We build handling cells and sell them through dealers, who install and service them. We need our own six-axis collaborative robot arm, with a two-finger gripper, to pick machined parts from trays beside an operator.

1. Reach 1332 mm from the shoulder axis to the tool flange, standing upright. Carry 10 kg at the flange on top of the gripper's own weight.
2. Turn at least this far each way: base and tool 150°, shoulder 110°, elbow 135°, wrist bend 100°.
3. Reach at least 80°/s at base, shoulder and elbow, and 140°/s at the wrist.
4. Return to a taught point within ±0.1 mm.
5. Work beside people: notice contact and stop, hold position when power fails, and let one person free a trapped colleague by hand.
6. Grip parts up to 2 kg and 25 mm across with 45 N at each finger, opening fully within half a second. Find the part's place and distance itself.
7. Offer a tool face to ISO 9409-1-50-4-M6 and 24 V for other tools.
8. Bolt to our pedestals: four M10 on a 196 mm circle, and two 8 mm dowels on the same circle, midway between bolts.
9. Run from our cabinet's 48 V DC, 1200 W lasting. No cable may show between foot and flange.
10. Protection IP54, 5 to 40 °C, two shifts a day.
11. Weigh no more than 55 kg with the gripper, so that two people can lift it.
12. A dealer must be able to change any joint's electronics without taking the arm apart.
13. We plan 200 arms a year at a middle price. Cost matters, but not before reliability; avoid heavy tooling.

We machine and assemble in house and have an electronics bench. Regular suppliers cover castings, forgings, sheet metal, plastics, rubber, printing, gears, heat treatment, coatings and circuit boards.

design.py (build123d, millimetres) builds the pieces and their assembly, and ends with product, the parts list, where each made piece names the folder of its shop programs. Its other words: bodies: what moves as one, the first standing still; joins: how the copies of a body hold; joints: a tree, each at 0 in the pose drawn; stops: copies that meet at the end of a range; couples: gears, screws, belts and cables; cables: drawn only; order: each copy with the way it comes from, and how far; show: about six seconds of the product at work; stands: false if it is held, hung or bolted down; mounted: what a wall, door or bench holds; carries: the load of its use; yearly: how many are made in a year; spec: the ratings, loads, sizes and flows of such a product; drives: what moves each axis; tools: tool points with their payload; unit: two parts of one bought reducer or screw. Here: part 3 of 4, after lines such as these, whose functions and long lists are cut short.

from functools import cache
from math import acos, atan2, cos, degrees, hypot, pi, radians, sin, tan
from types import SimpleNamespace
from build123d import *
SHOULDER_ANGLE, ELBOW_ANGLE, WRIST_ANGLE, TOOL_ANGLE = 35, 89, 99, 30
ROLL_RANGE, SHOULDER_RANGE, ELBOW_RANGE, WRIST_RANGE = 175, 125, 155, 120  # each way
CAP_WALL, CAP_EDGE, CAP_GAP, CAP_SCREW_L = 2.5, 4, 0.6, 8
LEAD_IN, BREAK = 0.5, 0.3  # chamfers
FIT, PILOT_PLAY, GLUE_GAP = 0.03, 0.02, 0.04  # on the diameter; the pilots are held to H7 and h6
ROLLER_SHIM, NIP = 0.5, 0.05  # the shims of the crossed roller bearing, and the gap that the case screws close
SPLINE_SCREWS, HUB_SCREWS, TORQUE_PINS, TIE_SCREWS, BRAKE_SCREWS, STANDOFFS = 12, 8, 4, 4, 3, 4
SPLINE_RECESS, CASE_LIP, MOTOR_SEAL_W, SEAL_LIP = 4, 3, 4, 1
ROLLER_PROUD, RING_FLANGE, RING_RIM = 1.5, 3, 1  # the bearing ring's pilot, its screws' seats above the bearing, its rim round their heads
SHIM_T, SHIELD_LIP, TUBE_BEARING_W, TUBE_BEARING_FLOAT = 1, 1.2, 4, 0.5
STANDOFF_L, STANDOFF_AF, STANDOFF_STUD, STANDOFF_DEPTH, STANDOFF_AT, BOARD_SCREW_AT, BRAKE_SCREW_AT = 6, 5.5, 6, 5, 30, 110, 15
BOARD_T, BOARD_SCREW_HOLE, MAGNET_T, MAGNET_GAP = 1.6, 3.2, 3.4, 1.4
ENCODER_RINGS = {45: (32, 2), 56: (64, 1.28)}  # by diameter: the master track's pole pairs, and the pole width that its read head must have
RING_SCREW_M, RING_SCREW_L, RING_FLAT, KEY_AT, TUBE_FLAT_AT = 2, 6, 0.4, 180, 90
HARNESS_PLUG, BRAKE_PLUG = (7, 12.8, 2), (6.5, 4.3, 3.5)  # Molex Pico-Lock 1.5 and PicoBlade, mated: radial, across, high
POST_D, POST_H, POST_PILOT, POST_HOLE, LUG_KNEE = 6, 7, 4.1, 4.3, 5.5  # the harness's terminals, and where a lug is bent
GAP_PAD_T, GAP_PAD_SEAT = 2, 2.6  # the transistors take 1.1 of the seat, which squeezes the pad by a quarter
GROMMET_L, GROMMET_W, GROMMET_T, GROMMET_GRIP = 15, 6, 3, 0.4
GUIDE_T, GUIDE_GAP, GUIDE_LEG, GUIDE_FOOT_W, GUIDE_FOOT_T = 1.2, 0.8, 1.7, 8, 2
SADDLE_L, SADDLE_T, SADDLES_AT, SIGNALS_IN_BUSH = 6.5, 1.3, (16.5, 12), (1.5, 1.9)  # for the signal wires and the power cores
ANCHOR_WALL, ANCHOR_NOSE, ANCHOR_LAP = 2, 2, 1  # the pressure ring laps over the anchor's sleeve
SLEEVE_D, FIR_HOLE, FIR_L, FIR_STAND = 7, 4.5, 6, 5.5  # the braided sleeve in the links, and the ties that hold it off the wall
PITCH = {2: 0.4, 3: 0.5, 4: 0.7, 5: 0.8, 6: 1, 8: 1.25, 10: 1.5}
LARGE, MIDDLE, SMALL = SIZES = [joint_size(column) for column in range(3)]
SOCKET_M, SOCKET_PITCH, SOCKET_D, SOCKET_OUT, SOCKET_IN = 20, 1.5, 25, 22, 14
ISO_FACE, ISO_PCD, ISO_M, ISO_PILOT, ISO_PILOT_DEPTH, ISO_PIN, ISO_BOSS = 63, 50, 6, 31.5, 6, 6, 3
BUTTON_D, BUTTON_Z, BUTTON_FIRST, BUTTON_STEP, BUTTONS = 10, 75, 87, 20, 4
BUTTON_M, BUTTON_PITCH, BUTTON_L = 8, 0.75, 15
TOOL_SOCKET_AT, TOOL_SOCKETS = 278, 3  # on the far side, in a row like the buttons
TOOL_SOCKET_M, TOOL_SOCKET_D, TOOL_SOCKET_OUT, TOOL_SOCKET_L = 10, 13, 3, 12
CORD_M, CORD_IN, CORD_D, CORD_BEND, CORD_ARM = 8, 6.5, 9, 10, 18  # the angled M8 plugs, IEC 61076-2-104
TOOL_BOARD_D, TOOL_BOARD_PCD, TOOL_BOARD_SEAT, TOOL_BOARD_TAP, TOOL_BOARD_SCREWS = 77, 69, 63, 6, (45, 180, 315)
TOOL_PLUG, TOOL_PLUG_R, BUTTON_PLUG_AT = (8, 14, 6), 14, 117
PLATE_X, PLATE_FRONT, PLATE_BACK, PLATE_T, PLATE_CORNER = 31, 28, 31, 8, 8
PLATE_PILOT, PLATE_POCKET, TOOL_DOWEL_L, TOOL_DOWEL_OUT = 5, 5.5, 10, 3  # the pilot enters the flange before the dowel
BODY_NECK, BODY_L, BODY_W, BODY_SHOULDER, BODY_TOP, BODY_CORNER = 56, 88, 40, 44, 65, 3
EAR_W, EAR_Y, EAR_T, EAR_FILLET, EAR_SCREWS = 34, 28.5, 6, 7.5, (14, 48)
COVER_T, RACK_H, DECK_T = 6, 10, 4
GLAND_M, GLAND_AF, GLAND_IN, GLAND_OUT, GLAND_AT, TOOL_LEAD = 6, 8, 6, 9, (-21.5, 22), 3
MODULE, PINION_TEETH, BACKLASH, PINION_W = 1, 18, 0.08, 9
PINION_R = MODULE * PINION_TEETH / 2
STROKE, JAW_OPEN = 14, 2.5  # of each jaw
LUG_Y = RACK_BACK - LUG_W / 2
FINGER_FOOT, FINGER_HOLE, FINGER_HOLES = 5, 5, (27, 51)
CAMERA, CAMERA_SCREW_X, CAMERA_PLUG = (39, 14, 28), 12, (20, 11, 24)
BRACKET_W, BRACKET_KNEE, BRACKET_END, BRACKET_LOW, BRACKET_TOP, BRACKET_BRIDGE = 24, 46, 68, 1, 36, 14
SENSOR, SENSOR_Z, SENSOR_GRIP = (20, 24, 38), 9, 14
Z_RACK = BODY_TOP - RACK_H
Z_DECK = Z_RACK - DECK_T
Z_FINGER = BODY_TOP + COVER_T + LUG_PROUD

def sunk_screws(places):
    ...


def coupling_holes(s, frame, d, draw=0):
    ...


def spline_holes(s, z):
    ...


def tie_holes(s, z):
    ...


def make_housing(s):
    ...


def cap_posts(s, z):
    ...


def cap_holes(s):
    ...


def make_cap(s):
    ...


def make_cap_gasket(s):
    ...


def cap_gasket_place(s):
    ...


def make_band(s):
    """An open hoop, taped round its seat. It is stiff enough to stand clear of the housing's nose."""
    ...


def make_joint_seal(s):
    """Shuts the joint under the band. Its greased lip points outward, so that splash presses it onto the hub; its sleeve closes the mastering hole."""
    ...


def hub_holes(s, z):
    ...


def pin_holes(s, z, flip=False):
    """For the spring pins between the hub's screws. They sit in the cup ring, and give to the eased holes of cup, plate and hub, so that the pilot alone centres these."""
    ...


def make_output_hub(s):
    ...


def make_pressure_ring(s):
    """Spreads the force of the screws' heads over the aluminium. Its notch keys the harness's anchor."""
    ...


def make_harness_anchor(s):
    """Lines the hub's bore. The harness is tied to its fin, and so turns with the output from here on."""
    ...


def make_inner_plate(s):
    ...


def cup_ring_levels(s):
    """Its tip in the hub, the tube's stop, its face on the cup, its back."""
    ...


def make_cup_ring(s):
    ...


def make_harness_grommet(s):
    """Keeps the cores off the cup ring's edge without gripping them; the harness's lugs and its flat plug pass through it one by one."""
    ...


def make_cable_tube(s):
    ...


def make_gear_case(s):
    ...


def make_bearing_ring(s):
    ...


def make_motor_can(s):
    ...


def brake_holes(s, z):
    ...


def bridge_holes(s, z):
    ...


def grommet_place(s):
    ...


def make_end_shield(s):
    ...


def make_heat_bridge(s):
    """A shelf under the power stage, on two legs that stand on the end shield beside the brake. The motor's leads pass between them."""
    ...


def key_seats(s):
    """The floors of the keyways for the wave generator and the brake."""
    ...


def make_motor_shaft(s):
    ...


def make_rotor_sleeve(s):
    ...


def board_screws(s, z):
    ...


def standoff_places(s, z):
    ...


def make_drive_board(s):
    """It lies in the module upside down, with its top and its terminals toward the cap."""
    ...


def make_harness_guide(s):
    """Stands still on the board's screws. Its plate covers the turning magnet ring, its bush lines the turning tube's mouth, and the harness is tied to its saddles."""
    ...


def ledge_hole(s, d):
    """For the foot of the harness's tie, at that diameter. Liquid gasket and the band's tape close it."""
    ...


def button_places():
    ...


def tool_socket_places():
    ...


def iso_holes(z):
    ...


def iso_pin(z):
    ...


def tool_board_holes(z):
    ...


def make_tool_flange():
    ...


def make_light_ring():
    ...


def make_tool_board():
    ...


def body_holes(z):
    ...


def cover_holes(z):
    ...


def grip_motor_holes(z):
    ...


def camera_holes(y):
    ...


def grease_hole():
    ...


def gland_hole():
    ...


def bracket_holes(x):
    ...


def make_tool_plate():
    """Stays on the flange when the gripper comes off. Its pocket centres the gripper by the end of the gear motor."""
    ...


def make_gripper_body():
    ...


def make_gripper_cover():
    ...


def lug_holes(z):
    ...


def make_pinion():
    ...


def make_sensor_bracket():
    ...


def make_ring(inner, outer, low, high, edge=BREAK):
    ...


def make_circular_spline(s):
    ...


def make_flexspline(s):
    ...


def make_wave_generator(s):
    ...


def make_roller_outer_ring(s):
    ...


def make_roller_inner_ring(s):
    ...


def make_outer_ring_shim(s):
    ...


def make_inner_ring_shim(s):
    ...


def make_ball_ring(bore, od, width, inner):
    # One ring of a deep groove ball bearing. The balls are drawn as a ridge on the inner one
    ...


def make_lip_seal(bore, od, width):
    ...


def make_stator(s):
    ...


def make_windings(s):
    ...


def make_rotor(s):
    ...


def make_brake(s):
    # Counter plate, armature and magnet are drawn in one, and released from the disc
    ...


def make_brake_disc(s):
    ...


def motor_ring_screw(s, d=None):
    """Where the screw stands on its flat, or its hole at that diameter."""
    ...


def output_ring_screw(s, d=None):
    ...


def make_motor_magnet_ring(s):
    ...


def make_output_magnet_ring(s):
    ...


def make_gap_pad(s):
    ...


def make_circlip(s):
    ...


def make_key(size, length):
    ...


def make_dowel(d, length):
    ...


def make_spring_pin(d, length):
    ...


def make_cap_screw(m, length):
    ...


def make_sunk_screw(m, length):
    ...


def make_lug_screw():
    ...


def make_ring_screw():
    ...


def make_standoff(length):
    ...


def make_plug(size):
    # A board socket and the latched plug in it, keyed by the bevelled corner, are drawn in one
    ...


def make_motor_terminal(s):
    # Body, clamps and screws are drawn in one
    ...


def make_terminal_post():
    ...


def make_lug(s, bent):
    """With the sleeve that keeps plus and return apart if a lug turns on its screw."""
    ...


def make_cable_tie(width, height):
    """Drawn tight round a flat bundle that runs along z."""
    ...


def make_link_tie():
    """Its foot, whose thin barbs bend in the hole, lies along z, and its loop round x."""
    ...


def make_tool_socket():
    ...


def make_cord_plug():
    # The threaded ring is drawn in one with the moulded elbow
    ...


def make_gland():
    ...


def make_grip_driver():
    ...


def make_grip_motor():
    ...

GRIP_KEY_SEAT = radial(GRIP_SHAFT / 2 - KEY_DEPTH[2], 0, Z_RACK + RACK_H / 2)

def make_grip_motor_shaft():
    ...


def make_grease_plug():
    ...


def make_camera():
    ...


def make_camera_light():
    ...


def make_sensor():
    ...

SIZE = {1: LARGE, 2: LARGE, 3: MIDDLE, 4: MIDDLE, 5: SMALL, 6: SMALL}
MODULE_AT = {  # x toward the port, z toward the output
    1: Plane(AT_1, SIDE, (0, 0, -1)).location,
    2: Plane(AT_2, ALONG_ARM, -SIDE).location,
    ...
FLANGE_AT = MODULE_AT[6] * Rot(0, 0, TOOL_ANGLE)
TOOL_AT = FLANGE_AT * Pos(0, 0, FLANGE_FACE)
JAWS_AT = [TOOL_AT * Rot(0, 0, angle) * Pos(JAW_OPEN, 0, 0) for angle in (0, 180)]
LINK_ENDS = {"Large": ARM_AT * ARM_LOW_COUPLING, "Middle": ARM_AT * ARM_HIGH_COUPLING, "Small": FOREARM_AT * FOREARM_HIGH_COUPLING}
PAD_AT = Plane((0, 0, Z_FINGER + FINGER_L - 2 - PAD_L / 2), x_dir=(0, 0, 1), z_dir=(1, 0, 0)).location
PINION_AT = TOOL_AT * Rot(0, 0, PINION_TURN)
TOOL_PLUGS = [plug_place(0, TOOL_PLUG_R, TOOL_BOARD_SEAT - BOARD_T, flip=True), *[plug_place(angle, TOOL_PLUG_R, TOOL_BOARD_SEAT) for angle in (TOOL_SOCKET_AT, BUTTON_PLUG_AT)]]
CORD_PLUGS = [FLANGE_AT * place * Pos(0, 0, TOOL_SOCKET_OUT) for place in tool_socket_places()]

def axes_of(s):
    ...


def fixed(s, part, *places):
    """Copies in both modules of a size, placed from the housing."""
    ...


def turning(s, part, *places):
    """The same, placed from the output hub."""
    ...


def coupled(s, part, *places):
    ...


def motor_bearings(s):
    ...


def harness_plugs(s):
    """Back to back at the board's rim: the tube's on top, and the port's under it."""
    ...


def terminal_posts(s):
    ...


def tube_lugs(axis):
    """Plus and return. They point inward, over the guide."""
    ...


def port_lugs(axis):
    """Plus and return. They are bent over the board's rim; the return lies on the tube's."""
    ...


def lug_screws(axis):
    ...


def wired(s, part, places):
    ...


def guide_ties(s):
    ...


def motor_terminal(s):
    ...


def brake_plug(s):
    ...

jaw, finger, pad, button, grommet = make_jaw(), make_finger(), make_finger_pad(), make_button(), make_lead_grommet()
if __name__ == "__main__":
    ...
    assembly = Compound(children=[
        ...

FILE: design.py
        *[MODULE_AT[axis] * grommet_place(s) * grommet for axis, s in SIZE.items()],  # Lead grommet
        *[LINK_ENDS[s.name] * ledge_hole(s, s.spigot_bore) * make_link_tie() for s in SIZES],  # Link tie

        *fixed(LARGE, make_housing(LARGE)),  # Large housing
        *fixed(LARGE, make_cap(LARGE)),  # Large cap
        *fixed(LARGE, make_cap_gasket(LARGE), cap_gasket_place(LARGE)),  # Large cap gasket
        *turning(LARGE, make_output_hub(LARGE)),  # Large output hub
        *turning(LARGE, make_dowel(LARGE.dowel, LARGE.dowel_l), Pos(LARGE.dowel_r, 0, LARGE.z_floor - LARGE.web)),  # Large hub dowel
        *turning(LARGE, make_cap_screw(LARGE.hub_m, LARGE.hub_screw_l), *hub_holes(LARGE, LARGE.z_floor)),  # Large hub screw
        *turning(LARGE, make_pressure_ring(LARGE), Pos(0, 0, LARGE.z_floor - LARGE.hub_recess)),  # Large pressure ring
        *turning(LARGE, make_harness_anchor(LARGE)),  # Large harness anchor
        *turning(LARGE, make_cable_tie(LARGE.saddle_w, LARGE.bundle_t + ANCHOR_NOSE), Pos(0, -ANCHOR_NOSE / 2, LARGE.z_anchor)),  # Large anchor tie
        *turning(LARGE, make_spring_pin(LARGE.torque_pin, LARGE.torque_pin_l), *pin_holes(LARGE, LARGE.z_pin)),  # Large torque pin
        *turning(LARGE, make_inner_plate(LARGE)),  # Large inner plate
        *turning(LARGE, make_cup_ring(LARGE)),  # Large cup ring
        *fixed(LARGE, make_cable_tube(LARGE)),  # Large cable tube
        *turning(LARGE, make_flexspline(LARGE)),  # Large flexspline
        *turning(LARGE, make_roller_inner_ring(LARGE)),  # Large roller inner ring
        *turning(LARGE, make_inner_ring_shim(LARGE)),  # Large inner ring shim
        *turning(LARGE, make_ball_ring(LARGE.tube, LARGE.tube_bearing_od, TUBE_BEARING_W, True), Pos(0, 0, LARGE.z_shaft_end)),  # Large tube bearing inner ring
        *turning(LARGE, make_harness_grommet(LARGE), Pos(0, 0, cup_ring_levels(LARGE)[0] - GROMMET_T)),  # Large harness grommet
        *fixed(LARGE, make_output_magnet_ring(LARGE)),  # Large output magnet ring
        *fixed(LARGE, make_ring_screw(), output_ring_screw(LARGE)),  # Large output ring screw
        *fixed(LARGE, make_roller_outer_ring(LARGE)),  # Large roller outer ring
        *fixed(LARGE, make_outer_ring_shim(LARGE)),  # Large outer ring shim
        *fixed(LARGE, make_bearing_ring(LARGE)),  # Large bearing ring
        *fixed(LARGE, make_lip_seal(LARGE.hub_neck, LARGE.hub_neck + 10, LARGE.hub_seal_w), Pos(0, 0, LARGE.z_roller_front + SEAL_LIP)),  # Large hub seal
        *fixed(LARGE, make_joint_seal(LARGE)),  # Large joint seal
        *fixed(LARGE, make_gear_case(LARGE)),  # Large gear case
        *fixed(LARGE, make_cap_screw(LARGE.gear_m, LARGE.case_screw_l), *spline_holes(LARGE, LARGE.z_roller_front + RING_FLANGE)),  # Large case screw
        *fixed(LARGE, make_circular_spline(LARGE)),  # Large circular spline
        *fixed(LARGE, make_motor_can(LARGE)),  # Large motor can
        *fixed(LARGE, make_lip_seal(LARGE.shaft, LARGE.shaft + 7, MOTOR_SEAL_W), Pos(0, 0, LARGE.z_can) * Rot(180, 0, 0)),  # Large motor seal
        *fixed(LARGE, make_stator(LARGE)),  # Large stator
        *fixed(LARGE, make_windings(LARGE)),  # Large windings
        *fixed(LARGE, make_ball_ring(LARGE.shaft, LARGE.bearing_od, LARGE.bearing_w, False), *motor_bearings(LARGE)),  # Large motor bearing outer ring
        *fixed(LARGE, make_ring(LARGE.bearing_od - 4, LARGE.bearing_od - 0.4, LARGE.z_shield + SHIELD_LIP, LARGE.z_rear_bearing, 0.1)),  # Large bearing shim
        *fixed(LARGE, make_end_shield(LARGE)),  # Large end shield
        *fixed(LARGE, make_cap_screw(LARGE.tie_m, LARGE.tie_l), *tie_holes(LARGE, LARGE.z_shield)),  # Large tie screw
        *fixed(LARGE, make_brake(LARGE)),  # Large brake
        *fixed(LARGE, make_cap_screw(LARGE.brake_m, LARGE.brake_screw_l), *brake_holes(LARGE, LARGE.z_brake)),  # Large brake screw
        *fixed(LARGE, make_heat_bridge(LARGE)),  # Large heat bridge
        *fixed(LARGE, make_sunk_screw(3, LARGE.bridge_screw_l), *sunk_screws(bridge_holes(LARGE, LARGE.z_shelf))),  # Large bridge screw
        *fixed(LARGE, make_gap_pad(LARGE)),  # Large gap pad
        *fixed(LARGE, make_standoff(STANDOFF_L), *standoff_places(LARGE, LARGE.z_brake)),  # Large board standoff
        *fixed(LARGE, make_drive_board(LARGE), Pos(0, 0, LARGE.z_board + BOARD_T) * Rot(180, 0, 0)),  # Large drive board
        *fixed(LARGE, make_plug(HARNESS_PLUG), *harness_plugs(LARGE)),  # Large harness plug
        *fixed(LARGE, make_terminal_post(), *terminal_posts(LARGE)),  # Large terminal post
        *wired(LARGE, make_lug(LARGE, False), tube_lugs),  # Large straight lug
        *wired(LARGE, make_lug(LARGE, True), port_lugs),  # Large bent lug
        *wired(LARGE, make_lug_screw(), lug_screws),  # Large lug screw
        *fixed(LARGE, make_motor_terminal(LARGE), motor_terminal(LARGE)),  # Large motor terminal
        *fixed(LARGE, make_plug(BRAKE_PLUG), brake_plug(LARGE)),  # Large brake plug
        *fixed(LARGE, make_harness_guide(LARGE)),  # Large harness guide
        *fixed(LARGE, make_cable_tie(LARGE.saddle_w, SADDLE_T + LARGE.core), *guide_ties(LARGE)),  # Large guide tie

        *fixed(LARGE, make_cap_screw(3, 8), *board_screws(LARGE, LARGE.z_board - GUIDE_FOOT_T)),  # Large board screw
        *fixed(LARGE, make_standoff(LARGE.post_l), *cap_posts(LARGE, LARGE.z_board)),  # Large cap post
        *fixed(LARGE, make_sunk_screw(3, CAP_SCREW_L), *sunk_screws(cap_holes(LARGE))),  # Large cap screw
        *fixed(LARGE, make_motor_shaft(LARGE)),  # Large motor shaft
        *fixed(LARGE, make_rotor_sleeve(LARGE)),  # Large rotor sleeve
        *fixed(LARGE, make_rotor(LARGE)),  # Large rotor
        *fixed(LARGE, make_ball_ring(LARGE.shaft, LARGE.bearing_od, LARGE.bearing_w, True), *motor_bearings(LARGE)),  # Large motor bearing inner ring
        *fixed(LARGE, make_ball_ring(LARGE.tube, LARGE.tube_bearing_od, TUBE_BEARING_W, False), Pos(0, 0, LARGE.z_shaft_end)),  # Large tube bearing outer ring
        *fixed(LARGE, make_key(LARGE.key, LARGE.key_l), *key_seats(LARGE)),  # Large key
        *fixed(LARGE, make_wave_generator(LARGE)),  # Large wave generator
        *fixed(LARGE, make_circlip(LARGE)),  # Large circlip
        *fixed(LARGE, make_brake_disc(LARGE)),  # Large brake disc
        *fixed(LARGE, make_motor_magnet_ring(LARGE)),  # Large motor magnet ring
        *fixed(LARGE, make_ring_screw(), motor_ring_screw(LARGE)),  # Large motor ring screw
        *coupled(LARGE, make_band(LARGE), Location()),  # Large band
        *coupled(LARGE, make_sunk_screw(LARGE.coupling_m, LARGE.coupling_l), *sunk_screws(coupling_holes(LARGE, Location(), LARGE.band_seat))),  # Large coupling screw
        LINK_ENDS[LARGE.name] * Pos(LARGE.dowel_r, 0, -LARGE.socket_depth - LARGE.web) * make_dowel(LARGE.dowel, LARGE.dowel_l),  # Large link dowel

        *fixed(MIDDLE, make_housing(MIDDLE)),  # Middle housing
        *fixed(MIDDLE, make_cap(MIDDLE)),  # Middle cap
        *fixed(MIDDLE, make_cap_gasket(MIDDLE), cap_gasket_place(MIDDLE)),  # Middle cap gasket
        *turning(MIDDLE, make_output_hub(MIDDLE)),  # Middle output hub
        *turning(MIDDLE, make_dowel(MIDDLE.dowel, MIDDLE.dowel_l), Pos(MIDDLE.dowel_r, 0, MIDDLE.z_floor - MIDDLE.web)),  # Middle hub dowel
        *turning(MIDDLE, make_cap_screw(MIDDLE.hub_m, MIDDLE.hub_screw_l), *hub_holes(MIDDLE, MIDDLE.z_floor)),  # Middle hub screw
        *turning(MIDDLE, make_pressure_ring(MIDDLE), Pos(0, 0, MIDDLE.z_floor - MIDDLE.hub_recess)),  # Middle pressure ring
        *turning(MIDDLE, make_harness_anchor(MIDDLE)),  # Middle harness anchor
        *turning(MIDDLE, make_cable_tie(MIDDLE.saddle_w, MIDDLE.bundle_t + ANCHOR_NOSE), Pos(0, -ANCHOR_NOSE / 2, MIDDLE.z_anchor)),  # Middle anchor tie
        *turning(MIDDLE, make_spring_pin(MIDDLE.torque_pin, MIDDLE.torque_pin_l), *pin_holes(MIDDLE, MIDDLE.z_pin)),  # Middle torque pin
        *turning(MIDDLE, make_inner_plate(MIDDLE)),  # Middle inner plate
        *turning(MIDDLE, make_cup_ring(MIDDLE)),  # Middle cup ring
        *fixed(MIDDLE, make_cable_tube(MIDDLE)),  # Middle cable tube
        *turning(MIDDLE, make_flexspline(MIDDLE)),  # Middle flexspline
        *turning(MIDDLE, make_roller_inner_ring(MIDDLE)),  # Middle roller inner ring
        *turning(MIDDLE, make_inner_ring_shim(MIDDLE)),  # Middle inner ring shim
        *turning(MIDDLE, make_ball_ring(MIDDLE.tube, MIDDLE.tube_bearing_od, TUBE_BEARING_W, True), Pos(0, 0, MIDDLE.z_shaft_end)),  # Middle tube bearing inner ring
        *turning(MIDDLE, make_harness_grommet(MIDDLE), Pos(0, 0, cup_ring_levels(MIDDLE)[0] - GROMMET_T)),  # Middle harness grommet
        *fixed(MIDDLE, make_output_magnet_ring(MIDDLE)),  # Middle output magnet ring
        *fixed(MIDDLE, make_ring_screw(), output_ring_screw(MIDDLE)),  # Middle output ring screw
        *fixed(MIDDLE, make_roller_outer_ring(MIDDLE)),  # Middle roller outer ring
        *fixed(MIDDLE, make_outer_ring_shim(MIDDLE)),  # Middle outer ring shim
        *fixed(MIDDLE, make_bearing_ring(MIDDLE)),  # Middle bearing ring
        *fixed(MIDDLE, make_lip_seal(MIDDLE.hub_neck, MIDDLE.hub_neck + 10, MIDDLE.hub_seal_w), Pos(0, 0, MIDDLE.z_roller_front + SEAL_LIP)),  # Middle hub seal
        *fixed(MIDDLE, make_joint_seal(MIDDLE)),  # Middle joint seal
        *fixed(MIDDLE, make_gear_case(MIDDLE)),  # Middle gear case
        *fixed(MIDDLE, make_cap_screw(MIDDLE.gear_m, MIDDLE.case_screw_l), *spline_holes(MIDDLE, MIDDLE.z_roller_front + RING_FLANGE)),  # Middle case screw
        *fixed(MIDDLE, make_circular_spline(MIDDLE)),  # Middle circular spline
        *fixed(MIDDLE, make_motor_can(MIDDLE)),  # Middle motor can
        *fixed(MIDDLE, make_lip_seal(MIDDLE.shaft, MIDDLE.shaft + 7, MOTOR_SEAL_W), Pos(0, 0, MIDDLE.z_can) * Rot(180, 0, 0)),  # Middle motor seal
        *fixed(MIDDLE, make_stator(MIDDLE)),  # Middle stator
        *fixed(MIDDLE, make_windings(MIDDLE)),  # Middle windings
        *fixed(MIDDLE, make_ball_ring(MIDDLE.shaft, MIDDLE.bearing_od, MIDDLE.bearing_w, False), *motor_bearings(MIDDLE)),  # Middle motor bearing outer ring
        *fixed(MIDDLE, make_ring(MIDDLE.bearing_od - 4, MIDDLE.bearing_od - 0.4, MIDDLE.z_shield + SHIELD_LIP, MIDDLE.z_rear_bearing, 0.1)),  # Middle bearing shim
        *fixed(MIDDLE, make_end_shield(MIDDLE)),  # Middle end shield
        *fixed(MIDDLE, make_cap_screw(MIDDLE.tie_m, MIDDLE.tie_l), *tie_holes(MIDDLE, MIDDLE.z_shield)),  # Middle tie screw
        *fixed(MIDDLE, make_brake(MIDDLE)),  # Middle brake
        *fixed(MIDDLE, make_cap_screw(MIDDLE.brake_m, MIDDLE.brake_screw_l), *brake_holes(MIDDLE, MIDDLE.z_brake)),  # Middle brake screw
        *fixed(MIDDLE, make_heat_bridge(MIDDLE)),  # Middle heat bridge
        *fixed(MIDDLE, make_sunk_screw(3, MIDDLE.bridge_screw_l), *sunk_screws(bridge_holes(MIDDLE, MIDDLE.z_shelf))),  # Middle bridge screw
        *fixed(MIDDLE, make_gap_pad(MIDDLE)),  # Middle gap pad
        *fixed(MIDDLE, make_standoff(STANDOFF_L), *standoff_places(MIDDLE, MIDDLE.z_brake)),  # Middle board standoff
        *fixed(MIDDLE, make_drive_board(MIDDLE), Pos(0, 0, MIDDLE.z_board + BOARD_T) * Rot(180, 0, 0)),  # Middle drive board
        *fixed(MIDDLE, make_plug(HARNESS_PLUG), *harness_plugs(MIDDLE)),  # Middle harness plug
        *fixed(MIDDLE, make_terminal_post(), *terminal_posts(MIDDLE)),  # Middle terminal post
        *wired(MIDDLE, make_lug(MIDDLE, False), tube_lugs),  # Middle straight lug
        *wired(MIDDLE, make_lug(MIDDLE, True), port_lugs),  # Middle bent lug
        *wired(MIDDLE, make_lug_screw(), lug_screws),  # Middle lug screw
        *fixed(MIDDLE, make_motor_terminal(MIDDLE), motor_terminal(MIDDLE)),  # Middle motor terminal
        *fixed(MIDDLE, make_plug(BRAKE_PLUG), brake_plug(MIDDLE)),  # Middle brake plug
        *fixed(MIDDLE, make_harness_guide(MIDDLE)),  # Middle harness guide
        *fixed(MIDDLE, make_cable_tie(MIDDLE.saddle_w, SADDLE_T + MIDDLE.core), *guide_ties(MIDDLE)),  # Middle guide tie
        *fixed(MIDDLE, make_cap_screw(3, 8), *board_screws(MIDDLE, MIDDLE.z_board - GUIDE_FOOT_T)),  # Middle board screw
        *fixed(MIDDLE, make_standoff(MIDDLE.post_l), *cap_posts(MIDDLE, MIDDLE.z_board)),  # Middle cap post
        *fixed(MIDDLE, make_sunk_screw(3, CAP_SCREW_L), *sunk_screws(cap_holes(MIDDLE))),  # Middle cap screw
        *fixed(MIDDLE, make_motor_shaft(MIDDLE)),  # Middle motor shaft
        *fixed(MIDDLE, make_rotor_sleeve(MIDDLE)),  # Middle rotor sleeve
        *fixed(MIDDLE, make_rotor(MIDDLE)),  # Middle rotor
        *fixed(MIDDLE, make_ball_ring(MIDDLE.shaft, MIDDLE.bearing_od, MIDDLE.bearing_w, True), *motor_bearings(MIDDLE)),  # Middle motor bearing inner ring
        *fixed(MIDDLE, make_ball_ring(MIDDLE.tube, MIDDLE.tube_bearing_od, TUBE_BEARING_W, False), Pos(0, 0, MIDDLE.z_shaft_end)),  # Middle tube bearing outer ring
        *fixed(MIDDLE, make_key(MIDDLE.key, MIDDLE.key_l), *key_seats(MIDDLE)),  # Middle key
        *fixed(MIDDLE, make_wave_generator(MIDDLE)),  # Middle wave generator
        *fixed(MIDDLE, make_circlip(MIDDLE)),  # Middle circlip
        *fixed(MIDDLE, make_brake_disc(MIDDLE)),  # Middle brake disc
        *fixed(MIDDLE, make_motor_magnet_ring(MIDDLE)),  # Middle motor magnet ring
        *fixed(MIDDLE, make_ring_screw(), motor_ring_screw(MIDDLE)),  # Middle motor ring screw
        *coupled(MIDDLE, make_band(MIDDLE), Location()),  # Middle band
        *coupled(MIDDLE, make_sunk_screw(MIDDLE.coupling_m, MIDDLE.coupling_l), *sunk_screws(coupling_holes(MIDDLE, Location(), MIDDLE.band_seat))),  # Middle coupling screw
        LINK_ENDS[MIDDLE.name] * Pos(MIDDLE.dowel_r, 0, -MIDDLE.socket_depth - MIDDLE.web) * make_dowel(MIDDLE.dowel, MIDDLE.dowel_l),  # Middle link dowel

        *fixed(SMALL, make_housing(SMALL)),  # Small housing
        *fixed(SMALL, make_cap(SMALL)),  # Small cap
        *fixed(SMALL, make_cap_gasket(SMALL), cap_gasket_place(SMALL)),  # Small cap gasket
        *turning(SMALL, make_output_hub(SMALL)),  # Small output hub
        *turning(SMALL, make_dowel(SMALL.dowel, SMALL.dowel_l), Pos(SMALL.dowel_r, 0, SMALL.z_floor - SMALL.web)),  # Small hub dowel
        *turning(SMALL, make_cap_screw(SMALL.hub_m, SMALL.hub_screw_l), *hub_holes(SMALL, SMALL.z_floor)),  # Small hub screw
        *turning(SMALL, make_pressure_ring(SMALL), Pos(0, 0, SMALL.z_floor - SMALL.hub_recess)),  # Small pressure ring
        *turning(SMALL, make_harness_anchor(SMALL)),  # Small harness anchor
        *turning(SMALL, make_cable_tie(SMALL.saddle_w, SMALL.bundle_t + ANCHOR_NOSE), Pos(0, -ANCHOR_NOSE / 2, SMALL.z_anchor)),  # Small anchor tie
        *turning(SMALL, make_spring_pin(SMALL.torque_pin, SMALL.torque_pin_l), *pin_holes(SMALL, SMALL.z_pin)),  # Small torque pin
        *turning(SMALL, make_inner_plate(SMALL)),  # Small inner plate
        *turning(SMALL, make_cup_ring(SMALL)),  # Small cup ring
        *fixed(SMALL, make_cable_tube(SMALL)),  # Small cable tube
        *turning(SMALL, make_flexspline(SMALL)),  # Small flexspline
        *turning(SMALL, make_roller_inner_ring(SMALL)),  # Small roller inner ring
        *turning(SMALL, make_inner_ring_shim(SMALL)),  # Small inner ring shim
        *turning(SMALL, make_ball_ring(SMALL.tube, SMALL.tube_bearing_od, TUBE_BEARING_W, True), Pos(0, 0, SMALL.z_shaft_end)),  # Small tube bearing inner ring
        *turning(SMALL, make_harness_grommet(SMALL), Pos(0, 0, cup_ring_levels(SMALL)[0] - GROMMET_T)),  # Small harness grommet
        *fixed(SMALL, make_output_magnet_ring(SMALL)),  # Small output magnet ring
        *fixed(SMALL, make_ring_screw(), output_ring_screw(SMALL)),  # Small output ring screw
        *fixed(SMALL, make_roller_outer_ring(SMALL)),  # Small roller outer ring
        *fixed(SMALL, make_outer_ring_shim(SMALL)),  # Small outer ring shim
        *fixed(SMALL, make_bearing_ring(SMALL)),  # Small bearing ring
        *fixed(SMALL, make_lip_seal(SMALL.hub_neck, SMALL.hub_neck + 10, SMALL.hub_seal_w), Pos(0, 0, SMALL.z_roller_front + SEAL_LIP)),  # Small hub seal
        *fixed(SMALL, make_joint_seal(SMALL)),  # Small joint seal
        *fixed(SMALL, make_gear_case(SMALL)),  # Small gear case
        *fixed(SMALL, make_cap_screw(SMALL.gear_m, SMALL.case_screw_l), *spline_holes(SMALL, SMALL.z_roller_front + RING_FLANGE)),  # Small case screw
        *fixed(SMALL, make_circular_spline(SMALL)),  # Small circular spline
        *fixed(SMALL, make_motor_can(SMALL)),  # Small motor can
        *fixed(SMALL, make_lip_seal(SMALL.shaft, SMALL.shaft + 7, MOTOR_SEAL_W), Pos(0, 0, SMALL.z_can) * Rot(180, 0, 0)),  # Small motor seal
        *fixed(SMALL, make_stator(SMALL)),  # Small stator
        *fixed(SMALL, make_windings(SMALL)),  # Small windings
        *fixed(SMALL, make_ball_ring(SMALL.shaft, SMALL.bearing_od, SMALL.bearing_w, False), *motor_bearings(SMALL)),  # Small motor bearing outer ring
        *fixed(SMALL, make_ring(SMALL.bearing_od - 4, SMALL.bearing_od - 0.4, SMALL.z_shield + SHIELD_LIP, SMALL.z_rear_bearing, 0.1)),  # Small bearing shim
        *fixed(SMALL, make_end_shield(SMALL)),  # Small end shield
        *fixed(SMALL, make_cap_screw(SMALL.tie_m, SMALL.tie_l), *tie_holes(SMALL, SMALL.z_shield)),  # Small tie screw
        *fixed(SMALL, make_brake(SMALL)),  # Small brake
        *fixed(SMALL, make_cap_screw(SMALL.brake_m, SMALL.brake_screw_l), *brake_holes(SMALL, SMALL.z_brake)),  # Small brake screw
        *fixed(SMALL, make_heat_bridge(SMALL)),  # Small heat bridge
        *fixed(SMALL, make_sunk_screw(3, SMALL.bridge_screw_l), *sunk_screws(bridge_holes(SMALL, SMALL.z_shelf))),  # Small bridge screw
        *fixed(SMALL, make_gap_pad(SMALL)),  # Small gap pad
        *fixed(SMALL, make_standoff(STANDOFF_L), *standoff_places(SMALL, SMALL.z_brake)),  # Small board standoff
        *fixed(SMALL, make_drive_board(SMALL), Pos(0, 0, SMALL.z_board + BOARD_T) * Rot(180, 0, 0)),  # Small drive board
        *fixed(SMALL, make_plug(HARNESS_PLUG), *harness_plugs(SMALL)),  # Small harness plug
        *fixed(SMALL, make_terminal_post(), *terminal_posts(SMALL)),  # Small terminal post
        *wired(SMALL, make_lug(SMALL, False), tube_lugs),  # Small straight lug
        *wired(SMALL, make_lug(SMALL, True), port_lugs),  # Small bent lug
        *wired(SMALL, make_lug_screw(), lug_screws),  # Small lug screw
        *fixed(SMALL, make_motor_terminal(SMALL), motor_terminal(SMALL)),  # Small motor terminal
        *fixed(SMALL, make_plug(BRAKE_PLUG), brake_plug(SMALL)),  # Small brake plug
        *fixed(SMALL, make_harness_guide(SMALL)),  # Small harness guide
        *fixed(SMALL, make_cable_tie(SMALL.saddle_w, SADDLE_T + SMALL.core), *guide_ties(SMALL))[:3],  # Small guide tie
        *fixed(SMALL, make_cap_screw(3, 8), *board_screws(SMALL, SMALL.z_board - GUIDE_FOOT_T)),  # Small board screw
        *fixed(SMALL, make_standoff(SMALL.post_l), *cap_posts(SMALL, SMALL.z_board)),  # Small cap post
        *fixed(SMALL, make_sunk_screw(3, CAP_SCREW_L), *sunk_screws(cap_holes(SMALL))),  # Small cap screw
        *fixed(SMALL, make_motor_shaft(SMALL)),  # Small motor shaft
        *fixed(SMALL, make_rotor(SMALL)),  # Small rotor
        *fixed(SMALL, make_ball_ring(SMALL.shaft, SMALL.bearing_od, SMALL.bearing_w, True), *motor_bearings(SMALL)),  # Small motor bearing inner ring
        *fixed(SMALL, make_ball_ring(SMALL.tube, SMALL.tube_bearing_od, TUBE_BEARING_W, False), Pos(0, 0, SMALL.z_shaft_end)),  # Small tube bearing outer ring
        *fixed(SMALL, make_key(SMALL.key, SMALL.key_l), *key_seats(SMALL)),  # Small key
        *fixed(SMALL, make_wave_generator(SMALL)),  # Small wave generator
        *fixed(SMALL, make_circlip(SMALL)),  # Small circlip
        *fixed(SMALL, make_brake_disc(SMALL)),  # Small brake disc
        *fixed(SMALL, make_motor_magnet_ring(SMALL)),  # Small motor magnet ring
        *fixed(SMALL, make_ring_screw(), motor_ring_screw(SMALL)),  # Small motor ring screw
        *coupled(SMALL, make_band(SMALL), Location()),  # Small band
        *coupled(SMALL, make_sunk_screw(SMALL.coupling_m, SMALL.coupling_l), *sunk_screws(coupling_holes(SMALL, Location(), SMALL.band_seat))),  # Small coupling screw
        LINK_ENDS[SMALL.name] * Pos(SMALL.dowel_r, 0, -SMALL.socket_depth - SMALL.web) * make_dowel(SMALL.dowel, SMALL.dowel_l),  # Small link dowel

        FLANGE_AT * make_tool_flange(),  # Tool flange
        FLANGE_AT * make_light_ring(),  # Light ring
        *[FLANGE_AT * place * button for place in button_places()],  # Button
        *[FLANGE_AT * place * make_tool_socket() for place in tool_socket_places()],  # Tool socket
        *[place * make_cord_plug() for place in CORD_PLUGS],  # Cord plug
        FLANGE_AT * Pos(0, 0, TOOL_BOARD_SEAT - BOARD_T) * make_tool_board(),  # Tool board
        *[FLANGE_AT * place * make_plug(TOOL_PLUG) for place in TOOL_PLUGS],  # Tool board plug
        *[FLANGE_AT * place * make_cap_screw(3, 6) for place in tool_board_holes(TOOL_BOARD_SEAT - BOARD_T)],  # Tool board screw
        TOOL_AT * iso_pin(-TOOL_DOWEL_OUT) * make_dowel(ISO_PIN - PILOT_PLAY, TOOL_DOWEL_L),  # Tool dowel
        TOOL_AT * make_tool_plate(),  # Tool plate
        *[TOOL_AT * place * make_sunk_screw(ISO_M, 16) for place in sunk_screws(iso_holes(PLATE_T))],  # Plate screw
        TOOL_AT * make_gripper_body(),  # Gripper body
        TOOL_AT * make_grip_motor(),  # Gripper motor
        TOOL_AT * make_grip_driver(),  # Gripper driver
        TOOL_AT * gland_hole() * make_gland(),  # Gripper gland
        PINION_AT * make_grip_motor_shaft(),  # Gripper motor shaft
        PINION_AT * GRIP_KEY_SEAT * make_key(2, 8),  # Pinion key
        *[TOOL_AT * place * make_sunk_screw(3, 8) for place in sunk_screws(grip_motor_holes(Z_RACK))],  # Gripper motor screw
        PINION_AT * Pos(0, 0, Z_RACK + (RACK_H - PINION_W) / 2) * make_pinion(),  # Pinion
        *[place * jaw for place in JAWS_AT],  # Jaw
        TOOL_AT * make_gripper_cover(),  # Gripper cover
        *[TOOL_AT * place * make_sunk_screw(3, 12) for place in sunk_screws(cover_holes(BODY_TOP + COVER_T))],  # Cover screw
        *[TOOL_AT * place * make_cap_screw(4, 12) for place in body_holes(PLATE_T + EAR_T)],  # Gripper screw
        *[place * Pos(0, 0, Z_FINGER) * finger for place in JAWS_AT],  # Finger
        *[place * PAD_AT * pad for place in JAWS_AT],  # Finger pad
        *[place * hole * make_cap_screw(3, 10) for place in JAWS_AT for hole in lug_holes(Z_FINGER + FINGER_FOOT)],  # Finger screw
        TOOL_AT * grease_hole() * make_grease_plug(),  # Grease plug
        TOOL_AT * make_camera(),  # Camera
        TOOL_AT * make_camera_light(),  # Camera light
        *[TOOL_AT * place * make_cap_screw(3, 16) for place in camera_holes(EAR_Y + CAMERA[1] - 3.5)],  # Camera screw
        TOOL_AT * make_sensor_bracket(),  # Sensor bracket
        TOOL_AT * make_sensor(),  # Distance sensor
        *[TOOL_AT * place * make_cap_screw(4, 60) for place in bracket_holes(BRACKET_END + SENSOR_GRIP)],  # Bracket screw
    ])


# ================================================================ pieces
RED, GREY = "#a50a10 paint", "#c6caca"
ALLOY, CAST = "aluminium 6061-T6", "aluminium A356"
# A joint's rating is its motor's torque times the ratio times 0.7 (0.68 at 120 to 1), or its gear's rating if that is less.
# The peak is what the driver's current gives. Stretched level with the payload, the shoulder holds 315 N m and the elbow 106.
JOINT_RATINGS = {
    "Large": dict(gear="382 N m, peak 802 N m, high-torque series", gear_g=(850, 340, 470), roller="27.7 kN", roller_g=(200, 150),
                  motor="4.3 N m, peak 12 N m, 48 V 22 A, wound for 1900 rpm", motor_g=(549, 370, 367), brake="5 N m, 48 V 12 W", brake_g=(520, 60), amps=36, rail_amps=45,
                  block="PT 2,5/3-5,0-H, 4 mm2, 32 A lasting", lug="2.5 to 6 mm2", rated=350, peak=570, speed=95),
    "Middle": dict(gear="137 N m, peak 333 N m", gear_g=(445, 178, 240), roller="24.3 kN", roller_g=(173, 127),
                   motor="2.4 N m, peak 6.7 N m, 48 V 10.5 A, 1600 rpm", motor_g=(291, 170, 191), brake="2.5 N m, 48 V 8 W", brake_g=(240, 35), amps=21, rail_amps=30,
                   block="PT 1,5/3-3,5-H, 1.5 mm2, 17.5 A lasting", lug="1 to 2.5 mm2", rated=137, peak=333, speed=95),
    "Small": dict(gear="67 N m, peak 157 N m", gear_g=(210, 84, 110), roller="10.6 kN", roller_g=(93, 67),
                  motor="0.5 N m, peak 1.4 N m, 48 V 5.5 A, 4000 rpm", motor_g=(68, 70, 54), brake="0.6 N m, 48 V 5 W", brake_g=(110, 20), amps=16, rail_amps=20,
                  block="PT 1,5/3-3,5-H, 1.5 mm2, 17.5 A lasting", lug="1 to 2.5 mm2", rated=35, peak=98, speed=165),
}


def xyz(v):
    return [round(c, 4) for c in v]


def point_in(frame, *point):
    return xyz((frame * Pos(*point)).position)


def way_in(frame, *way):
    return xyz(((frame * Pos(*way)).position - frame.position).normalized())


def made(name, material, finish, **more):
    return {name: {"folder": name.lower().replace(" ", "_"), "material": material, "finish": finish, **more}}


def bought(name, material, finish, grams, **more):
    return {"bought": name, "material": material, "finish": finish, "grams": grams, **more}


def cap_screw(m, length):
    return {"bought": f"ISO4762 M{m}x{length}"}


def sunk_screw(m, length):
    return {"bought": f"ISO10642 M{m}x{length}"}


def threads(places, m, depth, male=False, pitch=None):
    return [{"male": male, "d": m, "pitch": pitch or PITCH[m], "from": point_in(place, 0, 0, 0), "to": point_in(place, 0, 0, -depth)} for place in places]


def standoff(length):
    holes = threads([Location()], 3, STANDOFF_STUD, male=True) + threads([Pos(0, 0, length)], 3, STANDOFF_DEPTH + (length > STANDOFF_L))
    return bought(f"male-female hexagon standoff M3 x {length} + 6, 5.5 across flats", "brass", "brass", round(0.3 + 0.19 * length, 1), threads=holes)


def key(size, length):
    return bought(f"parallel key DIN6885 A {size} x {size} x {length}, steel C45", "steel C45", "bright steel", round(0.0074 * size * size * length, 2))


def magnet_ring(bore, od, screw_hole):
    pairs, pole = ENCODER_RINGS[od]
    name = f"axial nonius encoder ring {od}, {pairs} and {pairs - 1} pole pairs, poles {pole} wide, on a steel hub, bore {bore}, for a set screw"
    grams = round(0.0055 * (od ** 2 - bore ** 2) * MAGNET_T)
    return bought(name, "steel with bonded ferrite", "dark grey", grams, threads=threads([screw_hole], RING_SCREW_M, (od - bore) / 2))


def roller_shim(inner, outer):
    grams = round(0.0062 * (outer ** 2 - inner ** 2) * ROLLER_SHIM, 1)
    return bought(f"shim ring {inner:g} x {outer:g}, from a set of 0.4 to 0.7 thick in steps of 0.02", "steel", "bright steel", grams)


CABLE_TIE = bought("cable tie 2.5 x 100, nylon, 80 N", "PA66", "natural white nylon", 0.3, flexible=True)


def joint_pieces(s):
    n, r = s.name, SimpleNamespace(**JOINT_RATINGS[s.name])
    gear = f"strain wave reducer, cup component set {s.gear}, {s.ratio} to 1, {r.gear}, hollow wave generator bore {s.cam_seat}"
    roller = f"preloaded crossed roller bearing {s.roller_id} x {s.roller_od} x {s.roller_w}, split outer ring, {r.roller}"
    motor = f"frameless torque motor {s.stator_od} x {s.stack}, bore {s.rotor_id}, {r.motor}, without Hall sensors"
    brake = f"spring-applied hollow-shaft brake {r.brake}, bore {s.shaft}, {s.brake_d} x {s.brake_h}"
    ball = f"sealed deep groove ball bearing {s.shaft} x {s.bearing_od} x {s.bearing_w}"
    tube_ball = f"sealed deep groove ball bearing {s.tube} x {s.tube_bearing_od} x {TUBE_BEARING_W}"
    ball_g = round(0.002 * (s.bearing_od ** 2 - s.shaft ** 2) * s.bearing_w)
    lug, lug_g = f"crimp ring terminal M3, {s.lug_d} wide, {r.lug}, heat-shrink insulated", round(0.011 * s.lug_l * s.lug_d, 1)
    pieces = {
        **made(f"{n} housing", CAST, RED),
        **made(f"{n} cap", "ABS", f"{GREY} plastic"),
        **made(f"{n} cap gasket", "foam", f"{GREY} foam"),
        **made(f"{n} band", "ABS", f"{GREY} plastic", flexible=True),  # a thin open ring
        **made(f"{n} harness grommet", "silicone", "black rubber"),
        **made(f"{n} output hub", ALLOY, "#77787d anodised aluminium"),  # hard anodised for the seals' lips
        **made(f"{n} joint seal", "rubber NBR", "black rubber"),
        **made(f"{n} harness guide", "PA12", "white plastic"),
        **made(f"{n} harness anchor", "PA12", "white plastic"),
        **made(f"{n} pressure ring", "steel C45", "blackened steel"),
        # At the least nip the bearing rings keep their races shut up to a tilting moment of 780, 520 and 210 N m.
        **(made(f"{n} bearing ring", "steel C45", "blackened steel") if s is LARGE else made(f"{n} bearing ring", ALLOY, "aluminium")),
        **made(f"{n} inner plate", "steel C45", "blackened steel"),
        **made(f"{n} cup ring", "steel C45", "blackened steel"),
        **made(f"{n} motor shaft", "steel C45", "bright steel"),
        **made(f"{n} drive board", "FR4", "green"),
    }
    for part in ["cable tube", "gear case", "motor can", "end shield", "heat bridge"] + ["rotor sleeve"] * s.has_sleeve:
        pieces |= made(f"{n} {part}", ALLOY, "aluminium")
    return pieces | {f"{n} {part}": entry for part, entry in {
        "circular spline": bought(gear, "cast iron", "grey steel", r.gear_g[0]),
        "flexspline": bought(gear, "alloy steel", "bright steel", r.gear_g[1]),
        "wave generator": bought(gear, "bearing steel", "bright steel", r.gear_g[2]),
        "roller outer ring": bought(roller, "bearing steel", "ground steel", r.roller_g[0]),
        "roller inner ring": bought(roller, "bearing steel", "ground steel", r.roller_g[1]),
        # Each ring of the bearing is measured, and its shim picked so that the screws nip it by 0.03 to 0.05 before their faces meet.
        "outer ring shim": roller_shim(*s.outer_shim),
        "inner ring shim": roller_shim(*s.inner_shim),
        # The hub's screws carry 840, 490 and 155 N m by friction, 1.4 times the joint's peak or its brake's stop. The pins clock the stack and back them up.
        "torque pin": bought(f"slotted spring pin ISO 8752 {s.torque_pin} x {s.torque_pin_l}, heavy duty", "spring steel", "blackened spring steel",
                             round(0.004 * s.torque_pin ** 2 * s.torque_pin_l, 1)),
        "stator": bought(motor, "laminated silicon steel", "steel", r.motor_g[0]),
        "windings": bought(motor, "copper, potted", "copper", r.motor_g[1]),
        "rotor": bought(motor, "steel ring with neodymium magnets", "nickel", r.motor_g[2]),
        "brake": bought(brake, "steel", "blackened steel", r.brake_g[0], threads=threads(standoff_places(s, s.z_brake), 3, STANDOFF_STUD + 0.6)),
        "brake disc": bought(brake, "steel with friction lining", "bronze", r.brake_g[1]),
        "motor bearing outer ring": bought(ball, "bearing steel", "ground steel", ball_g),
        "motor bearing inner ring": bought(ball, "bearing steel", "ground steel", ball_g),
        "tube bearing outer ring": bought(tube_ball, "bearing steel", "ground steel", 3),
        "tube bearing inner ring": bought(tube_ball, "bearing steel", "ground steel", 3),
        # The shim is picked to leave 0.02 to 0.05 of end play, and takes the wave generator's thrust when the joint slows down.
        "bearing shim": bought(f"shim ring for a {s.bearing_od} bearing seat, from a set of 0.7 to 1.3 thick", "steel", "bright steel", 2),
        "hub seal": bought(f"rotary shaft seal {s.hub_neck} x {s.hub_neck + 10} x {s.hub_seal_w}, slim, NBR", "rubber NBR", "black rubber", 6),
        "motor seal": bought(f"rotary shaft seal {s.shaft} x {s.shaft + 7} x {MOTOR_SEAL_W}, slim, FKM", "rubber FKM", "black rubber", 3),
        "motor magnet ring": magnet_ring(s.shaft, s.motor_ring_od, motor_ring_screw(s, s.motor_ring_od)),
        "output magnet ring": magnet_ring(s.tube, s.output_ring_od, output_ring_screw(s, s.output_ring_od)),
        "motor ring screw": {"bought": f"ISO4026 M{RING_SCREW_M}x{RING_SCREW_L}"},
        "output ring screw": {"bought": f"ISO4026 M{RING_SCREW_M}x{RING_SCREW_L}"},
        "circlip": bought(f"shaft circlip DIN 471 {s.cam_seat} x {s.clip_t}", "spring steel", "blackened spring steel", round(0.002 * s.cam_seat ** 2 * s.clip_t, 1)),
        "key": key(s.key, s.key_l),
        "harness plug": bought("keyed board socket and latching plug, Molex Pico-Lock 1.5, 504050-0691 with 504051-0601, 6 poles, 150 V 2.5 A", "PA6", "black plastic", 0.4),
        "terminal post": bought(f"solder-in threaded terminal post M3, {POST_D} across, {POST_H} high, tinned brass, 50 A", "brass", "tin", 1.3,
                                threads=threads([Pos(0, 0, POST_H)], 3, POST_H + BOARD_T)),
        "straight lug": bought(lug, "tinned copper", "tin", lug_g),
        "bent lug": bought(f"{lug}, bent 90 degrees", "tinned copper", "tin", lug_g),
        "lug screw": {"bought": "ISO7380 M3x6"},
        "motor terminal": bought(f"screw terminal block, 3 poles, Phoenix {r.block}", "PA6", "green plastic", round(0.002 * s.motor_block[0] * s.motor_block[1] * s.motor_block[2], 1)),
        "brake plug": bought("keyed board socket and plug, Molex PicoBlade 53048-0210 with 51021-0200, 2 poles, 125 V 1 A", "PA6", "white plastic", 0.1),
        "guide tie": CABLE_TIE,
        "anchor tie": CABLE_TIE,
        "gap pad": bought(f"soft thermal gap pad, self-adhesive, {GAP_PAD_T} thick, 6 W/mK, insulating", "silicone", "blue rubber", 1),
        "board standoff": standoff(STANDOFF_L),
        "cap post": standoff(s.post_l),
        "hub dowel": {"bought": f"ISO2338 {s.dowel}x{s.dowel_l}"},
        "link dowel": {"bought": f"ISO2338 {s.dowel}x{s.dowel_l}"},
        "hub screw": cap_screw(s.hub_m, s.hub_screw_l),
        "case screw": cap_screw(s.gear_m, s.case_screw_l),
        "tie screw": cap_screw(s.tie_m, s.tie_l),
        "brake screw": cap_screw(s.brake_m, s.brake_screw_l),
        "board screw": cap_screw(3, 8),
        "bridge screw": sunk_screw(3, s.bridge_screw_l),
        "cap screw": sunk_screw(3, CAP_SCREW_L),
        "coupling screw": sunk_screw(s.coupling_m, s.coupling_l),
    }.items()}


GRIP_MOTOR = "flat brushless motor 32 x 17 with Hall sensors on a two-stage planetary gear 32 x 31, 45 to 1, 24 V 1.2 A, 90 rpm, 1.5 N m"
BASE_SOCKET = "sealed hybrid panel socket M20 with nut, 2 power poles 48 V 30 A (45 A for seconds), earth and 5 signal poles"
CAMERA_UNIT = "miniature smart camera with side light, which sends only the part's place, CAN FD, 24 V 3 W"
BUTTON_THREAD = threads([Location()], BUTTON_M, BUTTON_L, male=True, pitch=BUTTON_PITCH)
PIECES = {
    **made("Base", CAST, f"{GREY} paint"),
    **made("Bottom cover", "aluminium 5052-H32", "aluminium"),
    **made("Connector panel", "aluminium 5052-H32", "aluminium"),
    **made("Bottom gasket", "rubber EPDM", "black rubber"),
    **made("Panel gasket", "rubber EPDM", "black rubber"),
    **made("Upper arm", CAST, RED),
    **made("Forearm", CAST, RED),
    **made("Lead grommet", "silicone", "black rubber"),
    "Link tie": bought(f"cable tie with a fir-tree foot for a hole of {FIR_HOLE} to 5, nylon", "PA66", "black plastic", 1.2, flexible=True),
    "Bottom screw": sunk_screw(3, 8),
    "Panel screw": cap_screw(3, 10),
    "Earth screw": cap_screw(4, 8),
    "Earth terminal": bought("bare crimp ring terminal M4, bent 90 degrees, 1.5 to 2.5 mm2", "tinned copper", "tin", 1),
    "Earth nut": {"bought": "ISO4032 M4"},
    "Base socket": bought(BASE_SOCKET, "brass", "nickel", 60, threads=threads([Location()], SOCKET_M, SOCKET_IN, male=True, pitch=SOCKET_PITCH)),
    "Socket nut": bought(BASE_SOCKET, "brass", "nickel", 6, threads=threads([Pos(0, 0, 4)], SOCKET_M, 4, pitch=SOCKET_PITCH)),
    "Release button": bought("sealed push button 8 mm with threaded barrel, momentary, 48 V 0.5 A", "brass", "yellow paint", 4, threads=BUTTON_THREAD),
    **joint_pieces(LARGE),
    **joint_pieces(MIDDLE),
    **joint_pieces(SMALL),
    **made("Tool flange", ALLOY, f"{GREY} anodised aluminium"),
    **made("Light ring", "acrylic", "#f4f1cf plastic"),
    **made("Tool board", "FR4", "green"),
    "Button": bought("sealed push button 8 mm with threaded barrel, momentary, 24 V 50 mA", "brass", "#4a3f48 paint", 4, threads=BUTTON_THREAD),
    "Tool socket": bought("sealed circular connector M8 B, 5 pins, panel, front mount, with leads, 30 V 3 A", "brass", "nickel", 6,
                          threads=threads([Location()], TOOL_SOCKET_M, TOOL_SOCKET_L, male=True, pitch=BUTTON_PITCH) + threads([Pos(0, 0, TOOL_SOCKET_OUT)], CORD_M, CORD_IN + 1, pitch=1)),
    "Cord plug": bought("moulded cable plug M8 B, 5 pins, angled, 30 V 3 A", "PA6", "black plastic", 5, threads=threads([Location()], CORD_M, CORD_IN, male=True, pitch=1)),
    "Tool board plug": bought("keyed board socket and plug, 4 to 15 poles, 48 V 3 A", "PA6", "white plastic", 1),
    "Tool board screw": cap_screw(3, 6),
    "Tool dowel": bought(f"dowel pin {ISO_PIN} h8 x {TOOL_DOWEL_L}, steel, ISO 2338", "steel", "ground steel", 2.2),
    **made("Tool plate", ALLOY, "#8d9298 anodised aluminium"),
    **made("Gripper body", ALLOY, "#77787d anodised aluminium"),
    **made("Gripper cover", ALLOY, "#77787d anodised aluminium"),
    **made("Pinion", "steel C45", "blackened steel"),
    **made("Jaw", "steel C45", "blackened steel"),
    **made("Finger", ALLOY, "#8b959d anodised aluminium"),
    **made("Finger pad", "rubber NBR", "#5c6064 rubber"),
    **made("Sensor bracket", ALLOY, "#b9bdbf anodised aluminium"),
    "Gripper motor": bought(GRIP_MOTOR, "steel", "steel", 230, threads=threads(grip_motor_holes(Z_DECK), 3, 6)),

    "Gripper motor shaft": bought(GRIP_MOTOR, "steel", "bright steel", 5),
    "Gripper driver": bought("miniature servo driver 27 x 16 x 6 with its sockets, CAN FD, 24 V 1.4 A, 5 A peak", "FR4", "green", 5),
    "Gripper gland": bought("miniature brass cable gland M6 x 1, cable 2 to 3.2 mm", "brass", "nickel", 3, threads=threads([Location()], GLAND_M, GLAND_IN, male=True)),
    "Pinion key": key(2, 8),
    "Plate screw": sunk_screw(ISO_M, 16),
    "Gripper motor screw": sunk_screw(3, 8),
    "Cover screw": sunk_screw(3, 12),
    "Gripper screw": cap_screw(4, 12),
    "Finger screw": cap_screw(3, 10),
    "Grease plug": bought("barbed press-in hole plug 5 mm", "LDPE", "red plastic", 0.1),
    "Camera": bought(CAMERA_UNIT, "aluminium", "#a3a3c6 paint", 30),
    "Camera light": bought(CAMERA_UNIT, "PC", "#86aaa8 plastic", 6),
    "Camera screw": cap_screw(3, 16),
    "Distance sensor": bought("laser distance sensor, CAN FD, 24 V 1 W", "PC", "#a3a8cc plastic", 30),
    "Bracket screw": cap_screw(4, 60),
}

# ================================================================ bodies, joins and joints
HOUSING_BODY = {1: "shoulder", 2: "upper arm", 3: "upper arm", 4: "elbow", 5: "forearm", 6: "wrist"}
OUTPUT_BODY = {1: "base", 2: "shoulder", 3: "elbow", 4: "forearm", 5: "wrist", 6: "flange"}
LINK_OF = {2: "Upper arm-1", 3: "Upper arm-1", 5: "Forearm-1"}  # the link on a module's port
COUNT = {"hub screw": HUB_SCREWS, "torque pin": TORQUE_PINS, "case screw": SPLINE_SCREWS, "tie screw": TIE_SCREWS, "brake screw": BRAKE_SCREWS, "bridge screw": 2,
         "board standoff": STANDOFFS, "board screw": 2, "cap post": 2, "cap screw": 2, "harness plug": 2, "key": 2, "motor bearing outer ring": 2, "motor bearing inner ring": 2,
         "terminal post": 3, "straight lug": 2, "bent lug": 2, "lug screw": 3, "guide tie": 2}
LAST_COUNT = {"straight lug": 0, "lug screw": 2, "guide tie": 1}  # in axis 6
ON_HOUSING = ["housing", "cap", "cap gasket", "roller outer ring", "outer ring shim", "bearing ring", "hub seal", "gear case", "case screw", "circular spline", "motor can",
              "motor seal", "stator", "windings", "motor bearing outer ring", "bearing shim", "end shield", "tie screw", "brake", "brake screw", "heat bridge", "bridge screw",
              "gap pad", "board standoff", "drive board", "harness plug", "motor terminal", "brake plug", "board screw", "cap post", "cap screw", "joint seal",
              "terminal post", "straight lug", "bent lug", "lug screw", "harness guide", "guide tie"]
ON_OUTPUT = ["output hub", "hub dowel", "hub screw", "torque pin", "inner plate", "cup ring", "cable tube", "flexspline", "roller inner ring", "inner ring shim",
             "tube bearing inner ring", "output magnet ring", "output ring screw", "harness grommet", "band", "coupling screw", "pressure ring", "harness anchor", "anchor tie"]
ON_BOARD = ["harness plug", "terminal post", "motor terminal", "brake plug"]
ON_ROTOR = ["motor shaft", "rotor sleeve", "rotor", "motor bearing inner ring", "tube bearing outer ring", "key", "wave generator", "circlip", "brake disc", "motor magnet ring",
            "motor ring screw"]


def numbered(piece, count, first=1):
    return [f"{piece}-{first + k}" for k in range(count)]


def of(axis, *parts):
    """The names of the copies of these parts in one module."""
    s, counts = SIZE[axis], COUNT | {"coupling screw": SIZE[axis].coupling_n}
    fitted = counts | LAST_COUNT if axis == 6 else counts
    return [name for part in parts if f"{s.name} {part}" in PIECES
            for name in numbered(f"{s.name} {part}", fitted.get(part, 1), 1 + axes_of(s).index(axis) * counts.get(part, 1))]


def link_screws(s):
    return numbered(f"{s.name} coupling screw", s.coupling_n, 2 * s.coupling_n + 1)


def link_end(s):
    return [f"{s.name} band-3", f"{s.name} link dowel-1", f"Link tie-{SIZES.index(s) + 1}", *link_screws(s)]


BODIES = {
    "base": ["Base-1"], "shoulder": [], "upper arm": ["Upper arm-1", *link_end(LARGE), *link_end(MIDDLE)], "elbow": [], "forearm": ["Forearm-1", *link_end(SMALL)], "wrist": [],
    "flange": [*[f"{piece}-1" for piece in ("Tool flange", "Light ring", "Tool board", "Tool dowel", "Tool plate", "Gripper body", "Gripper motor", "Gripper driver", "Gripper gland",
                                            "Gripper cover", "Grease plug", "Camera", "Camera light", "Sensor bracket", "Distance sensor")],
               *numbered("Button", BUTTONS), *numbered("Tool socket", TOOL_SOCKETS), *numbered("Cord plug", TOOL_SOCKETS), *numbered("Tool board plug", 3),
               *numbered("Tool board screw", 3), *numbered("Plate screw", 4), *numbered("Gripper screw", 4),
               *[name for piece in ("Gripper motor screw", "Cover screw", "Camera screw", "Bracket screw") for name in numbered(piece, 2)]],
    "pinion": ["Pinion-1", "Pinion key-1", "Gripper motor shaft-1"],
    "left jaw": ["Jaw-1", "Finger-1", "Finger pad-1", *numbered("Finger screw", 2)],
    "right jaw": ["Jaw-2", "Finger-2", "Finger pad-2", *numbered("Finger screw", 2, 3)],
}
for axis in SIZE:
    BODIES[HOUSING_BODY[axis]] += [*of(axis, *ON_HOUSING), f"Lead grommet-{axis}"]
    BODIES[OUTPUT_BODY[axis]] += of(axis, *ON_OUTPUT)
    BODIES[f"rotor {axis}"] = of(axis, *ON_ROTOR)


def module_joins(axis):
    carrier = "rotor sleeve" if SIZE[axis].has_sleeve else "motor shaft"
    pairs = [("stator", "motor can", "glue"), ("rotor", carrier, "glue"), ("rotor sleeve", "motor shaft", "glue"), ("cable tube", "cup ring", "glue"),
             ("harness grommet", "cup ring", "press"), ("hub seal", "bearing ring", "press"), ("motor seal", "motor can", "press"),
             ("motor bearing inner ring", "motor shaft", "press"), ("tube bearing outer ring", "motor shaft", "glue"), ("tube bearing inner ring", "cable tube", "press"),
             ("circlip", "motor shaft", "snap"), ("wave generator", "motor shaft", "press"), ("end shield", "motor can", "press"),
             ("torque pin", "cup ring", "press"), ("hub dowel", "output hub", "press"),
             ("band", "output hub", "glue"), ("cap gasket", "housing", "glue"), ("gap pad", "heat bridge", "glue"), ("joint seal", "housing", "glue"),
             ("guide tie", "harness guide", "tie"), ("anchor tie", "harness anchor", "tie"), *[(part, "drive board", "solder") for part in ON_BOARD]]
    return [[a, b, how] for part, on, how in pairs for a in of(axis, part) for b in of(axis, on)]


JOINS = [
    *[join for axis in SIZE for join in module_joins(axis)],
    *[[f"Lead grommet-{axis}", *of(axis, "end shield"), "press"] for axis in SIZE],
    *[[name, link, how] for axis, link in LINK_OF.items() for name, how in zip(link_end(SIZE[axis]), ("glue", "press", "press"))],
    ["Tool dowel-1", "Tool plate-1", "press"],
    *[[name, "Tool board-1", "solder"] for name in numbered("Tool board plug", 3)],
    ["Light ring-1", "Tool flange-1", "glue"],
    ["Grease plug-1", "Gripper body-1", "press"],
    ["Gripper driver-1", "Gripper body-1", "glue"],
    ["Finger pad-1", "Finger-1", "glue"],
    ["Finger pad-2", "Finger-2", "glue"],
]

AXIS_NAME = {1: "base turn", 2: "shoulder", 3: "elbow", 4: "forearm roll", 5: "wrist bend", 6: "tool roll"}
RANGE = {
    1: (ROLL_RANGE, 0), 2: (SHOULDER_RANGE, SHOULDER_ANGLE), 3: (ELBOW_RANGE, -ELBOW_ANGLE), 4: (ROLL_RANGE, 0), 5: (WRIST_RANGE, WRIST_ANGLE), 6: (ROLL_RANGE, TOOL_ANGLE)}


def module_joints(axis):
    """The axis and its rotor. In axes 1 and 2 the output stands still, and the housing turns."""
    frame, (reach, pose) = MODULE_AT[axis], RANGE[axis]
    on, moves, sense = (OUTPUT_BODY[axis], HOUSING_BODY[axis], -1) if axis < 3 else (HOUSING_BODY[axis], OUTPUT_BODY[axis], 1)
    return [{"name": AXIS_NAME[axis], "type": "hinge", "on": on, "moves": moves, "at": point_in(frame, 0, 0, SIZE[axis].z_roller), "axis": way_in(frame, 0, 0, sense),
             "range": [-reach - pose, reach - pose]},
            {"name": f"motor {axis}", "type": "hinge", "on": HOUSING_BODY[axis], "moves": f"rotor {axis}", "at": point_in(frame, 0, 0, SIZE[axis].z_stack), "axis": way_in(frame, 0, 0, 1)}]


JAW_RANGE = [-JAW_OPEN, STROKE - JAW_OPEN]
GRIP_RANGE = [round(degrees(travel / PINION_R), 2) for travel in JAW_RANGE]
JOINTS = [
    *[joint for axis in SIZE for joint in module_joints(axis)],
    {"name": "grip", "type": "hinge", "on": "flange", "moves": "pinion", "at": point_in(TOOL_AT, 0, 0, Z_RACK), "axis": way_in(TOOL_AT, 0, 0, -1), "range": GRIP_RANGE},
    *[{"name": jaw_name, "type": "slide", "on": "flange", "moves": jaw_name, "at": point_in(frame, 0, LUG_Y, Z_RACK), "axis": way_in(frame, 1, 0, 0), "range": JAW_RANGE}
      for jaw_name, frame in zip(("left jaw", "right jaw"), JAWS_AT)],
]


# ================================================================ order of assembly
# Screws are class 12.9 and go in with medium thread locker, which also seals those that open into the gear or the flange; the caps' screws
# stay dry for the ABS. Hub screws get 60, 35 and 9 N m by size, case screws 13, 7 and 3, the tie screws only 2, 1.2 and 0.5, the lugs' screws 0.5.
# The faces round the gear and the couplings' shoulders get liquid gasket; those between cup and hub stay dry.
def put(names, frame=None, way=(0, 0, 1), travel=40):
    return {"put": names, "from": way_in(frame, *way), "travel": travel} if frame else {"put": names}


def radial_screws(names, s, end):
    """Each is brought in 2 to the side of its hole, so that its head clears a port that reaches over the band."""
    moves = ((0, 0, s.coupling_l + LEAD_IN), (2, 0, 0), (0, 0, 30))
    return [{"put": [name], "path": [xyz((hole * Pos(move)).position - hole.position) for move in moves]} for name, hole in zip(names, coupling_holes(s, end, s.band_seat))]


def tied(name):
    return {"put": [name], "in_place": "tied"}
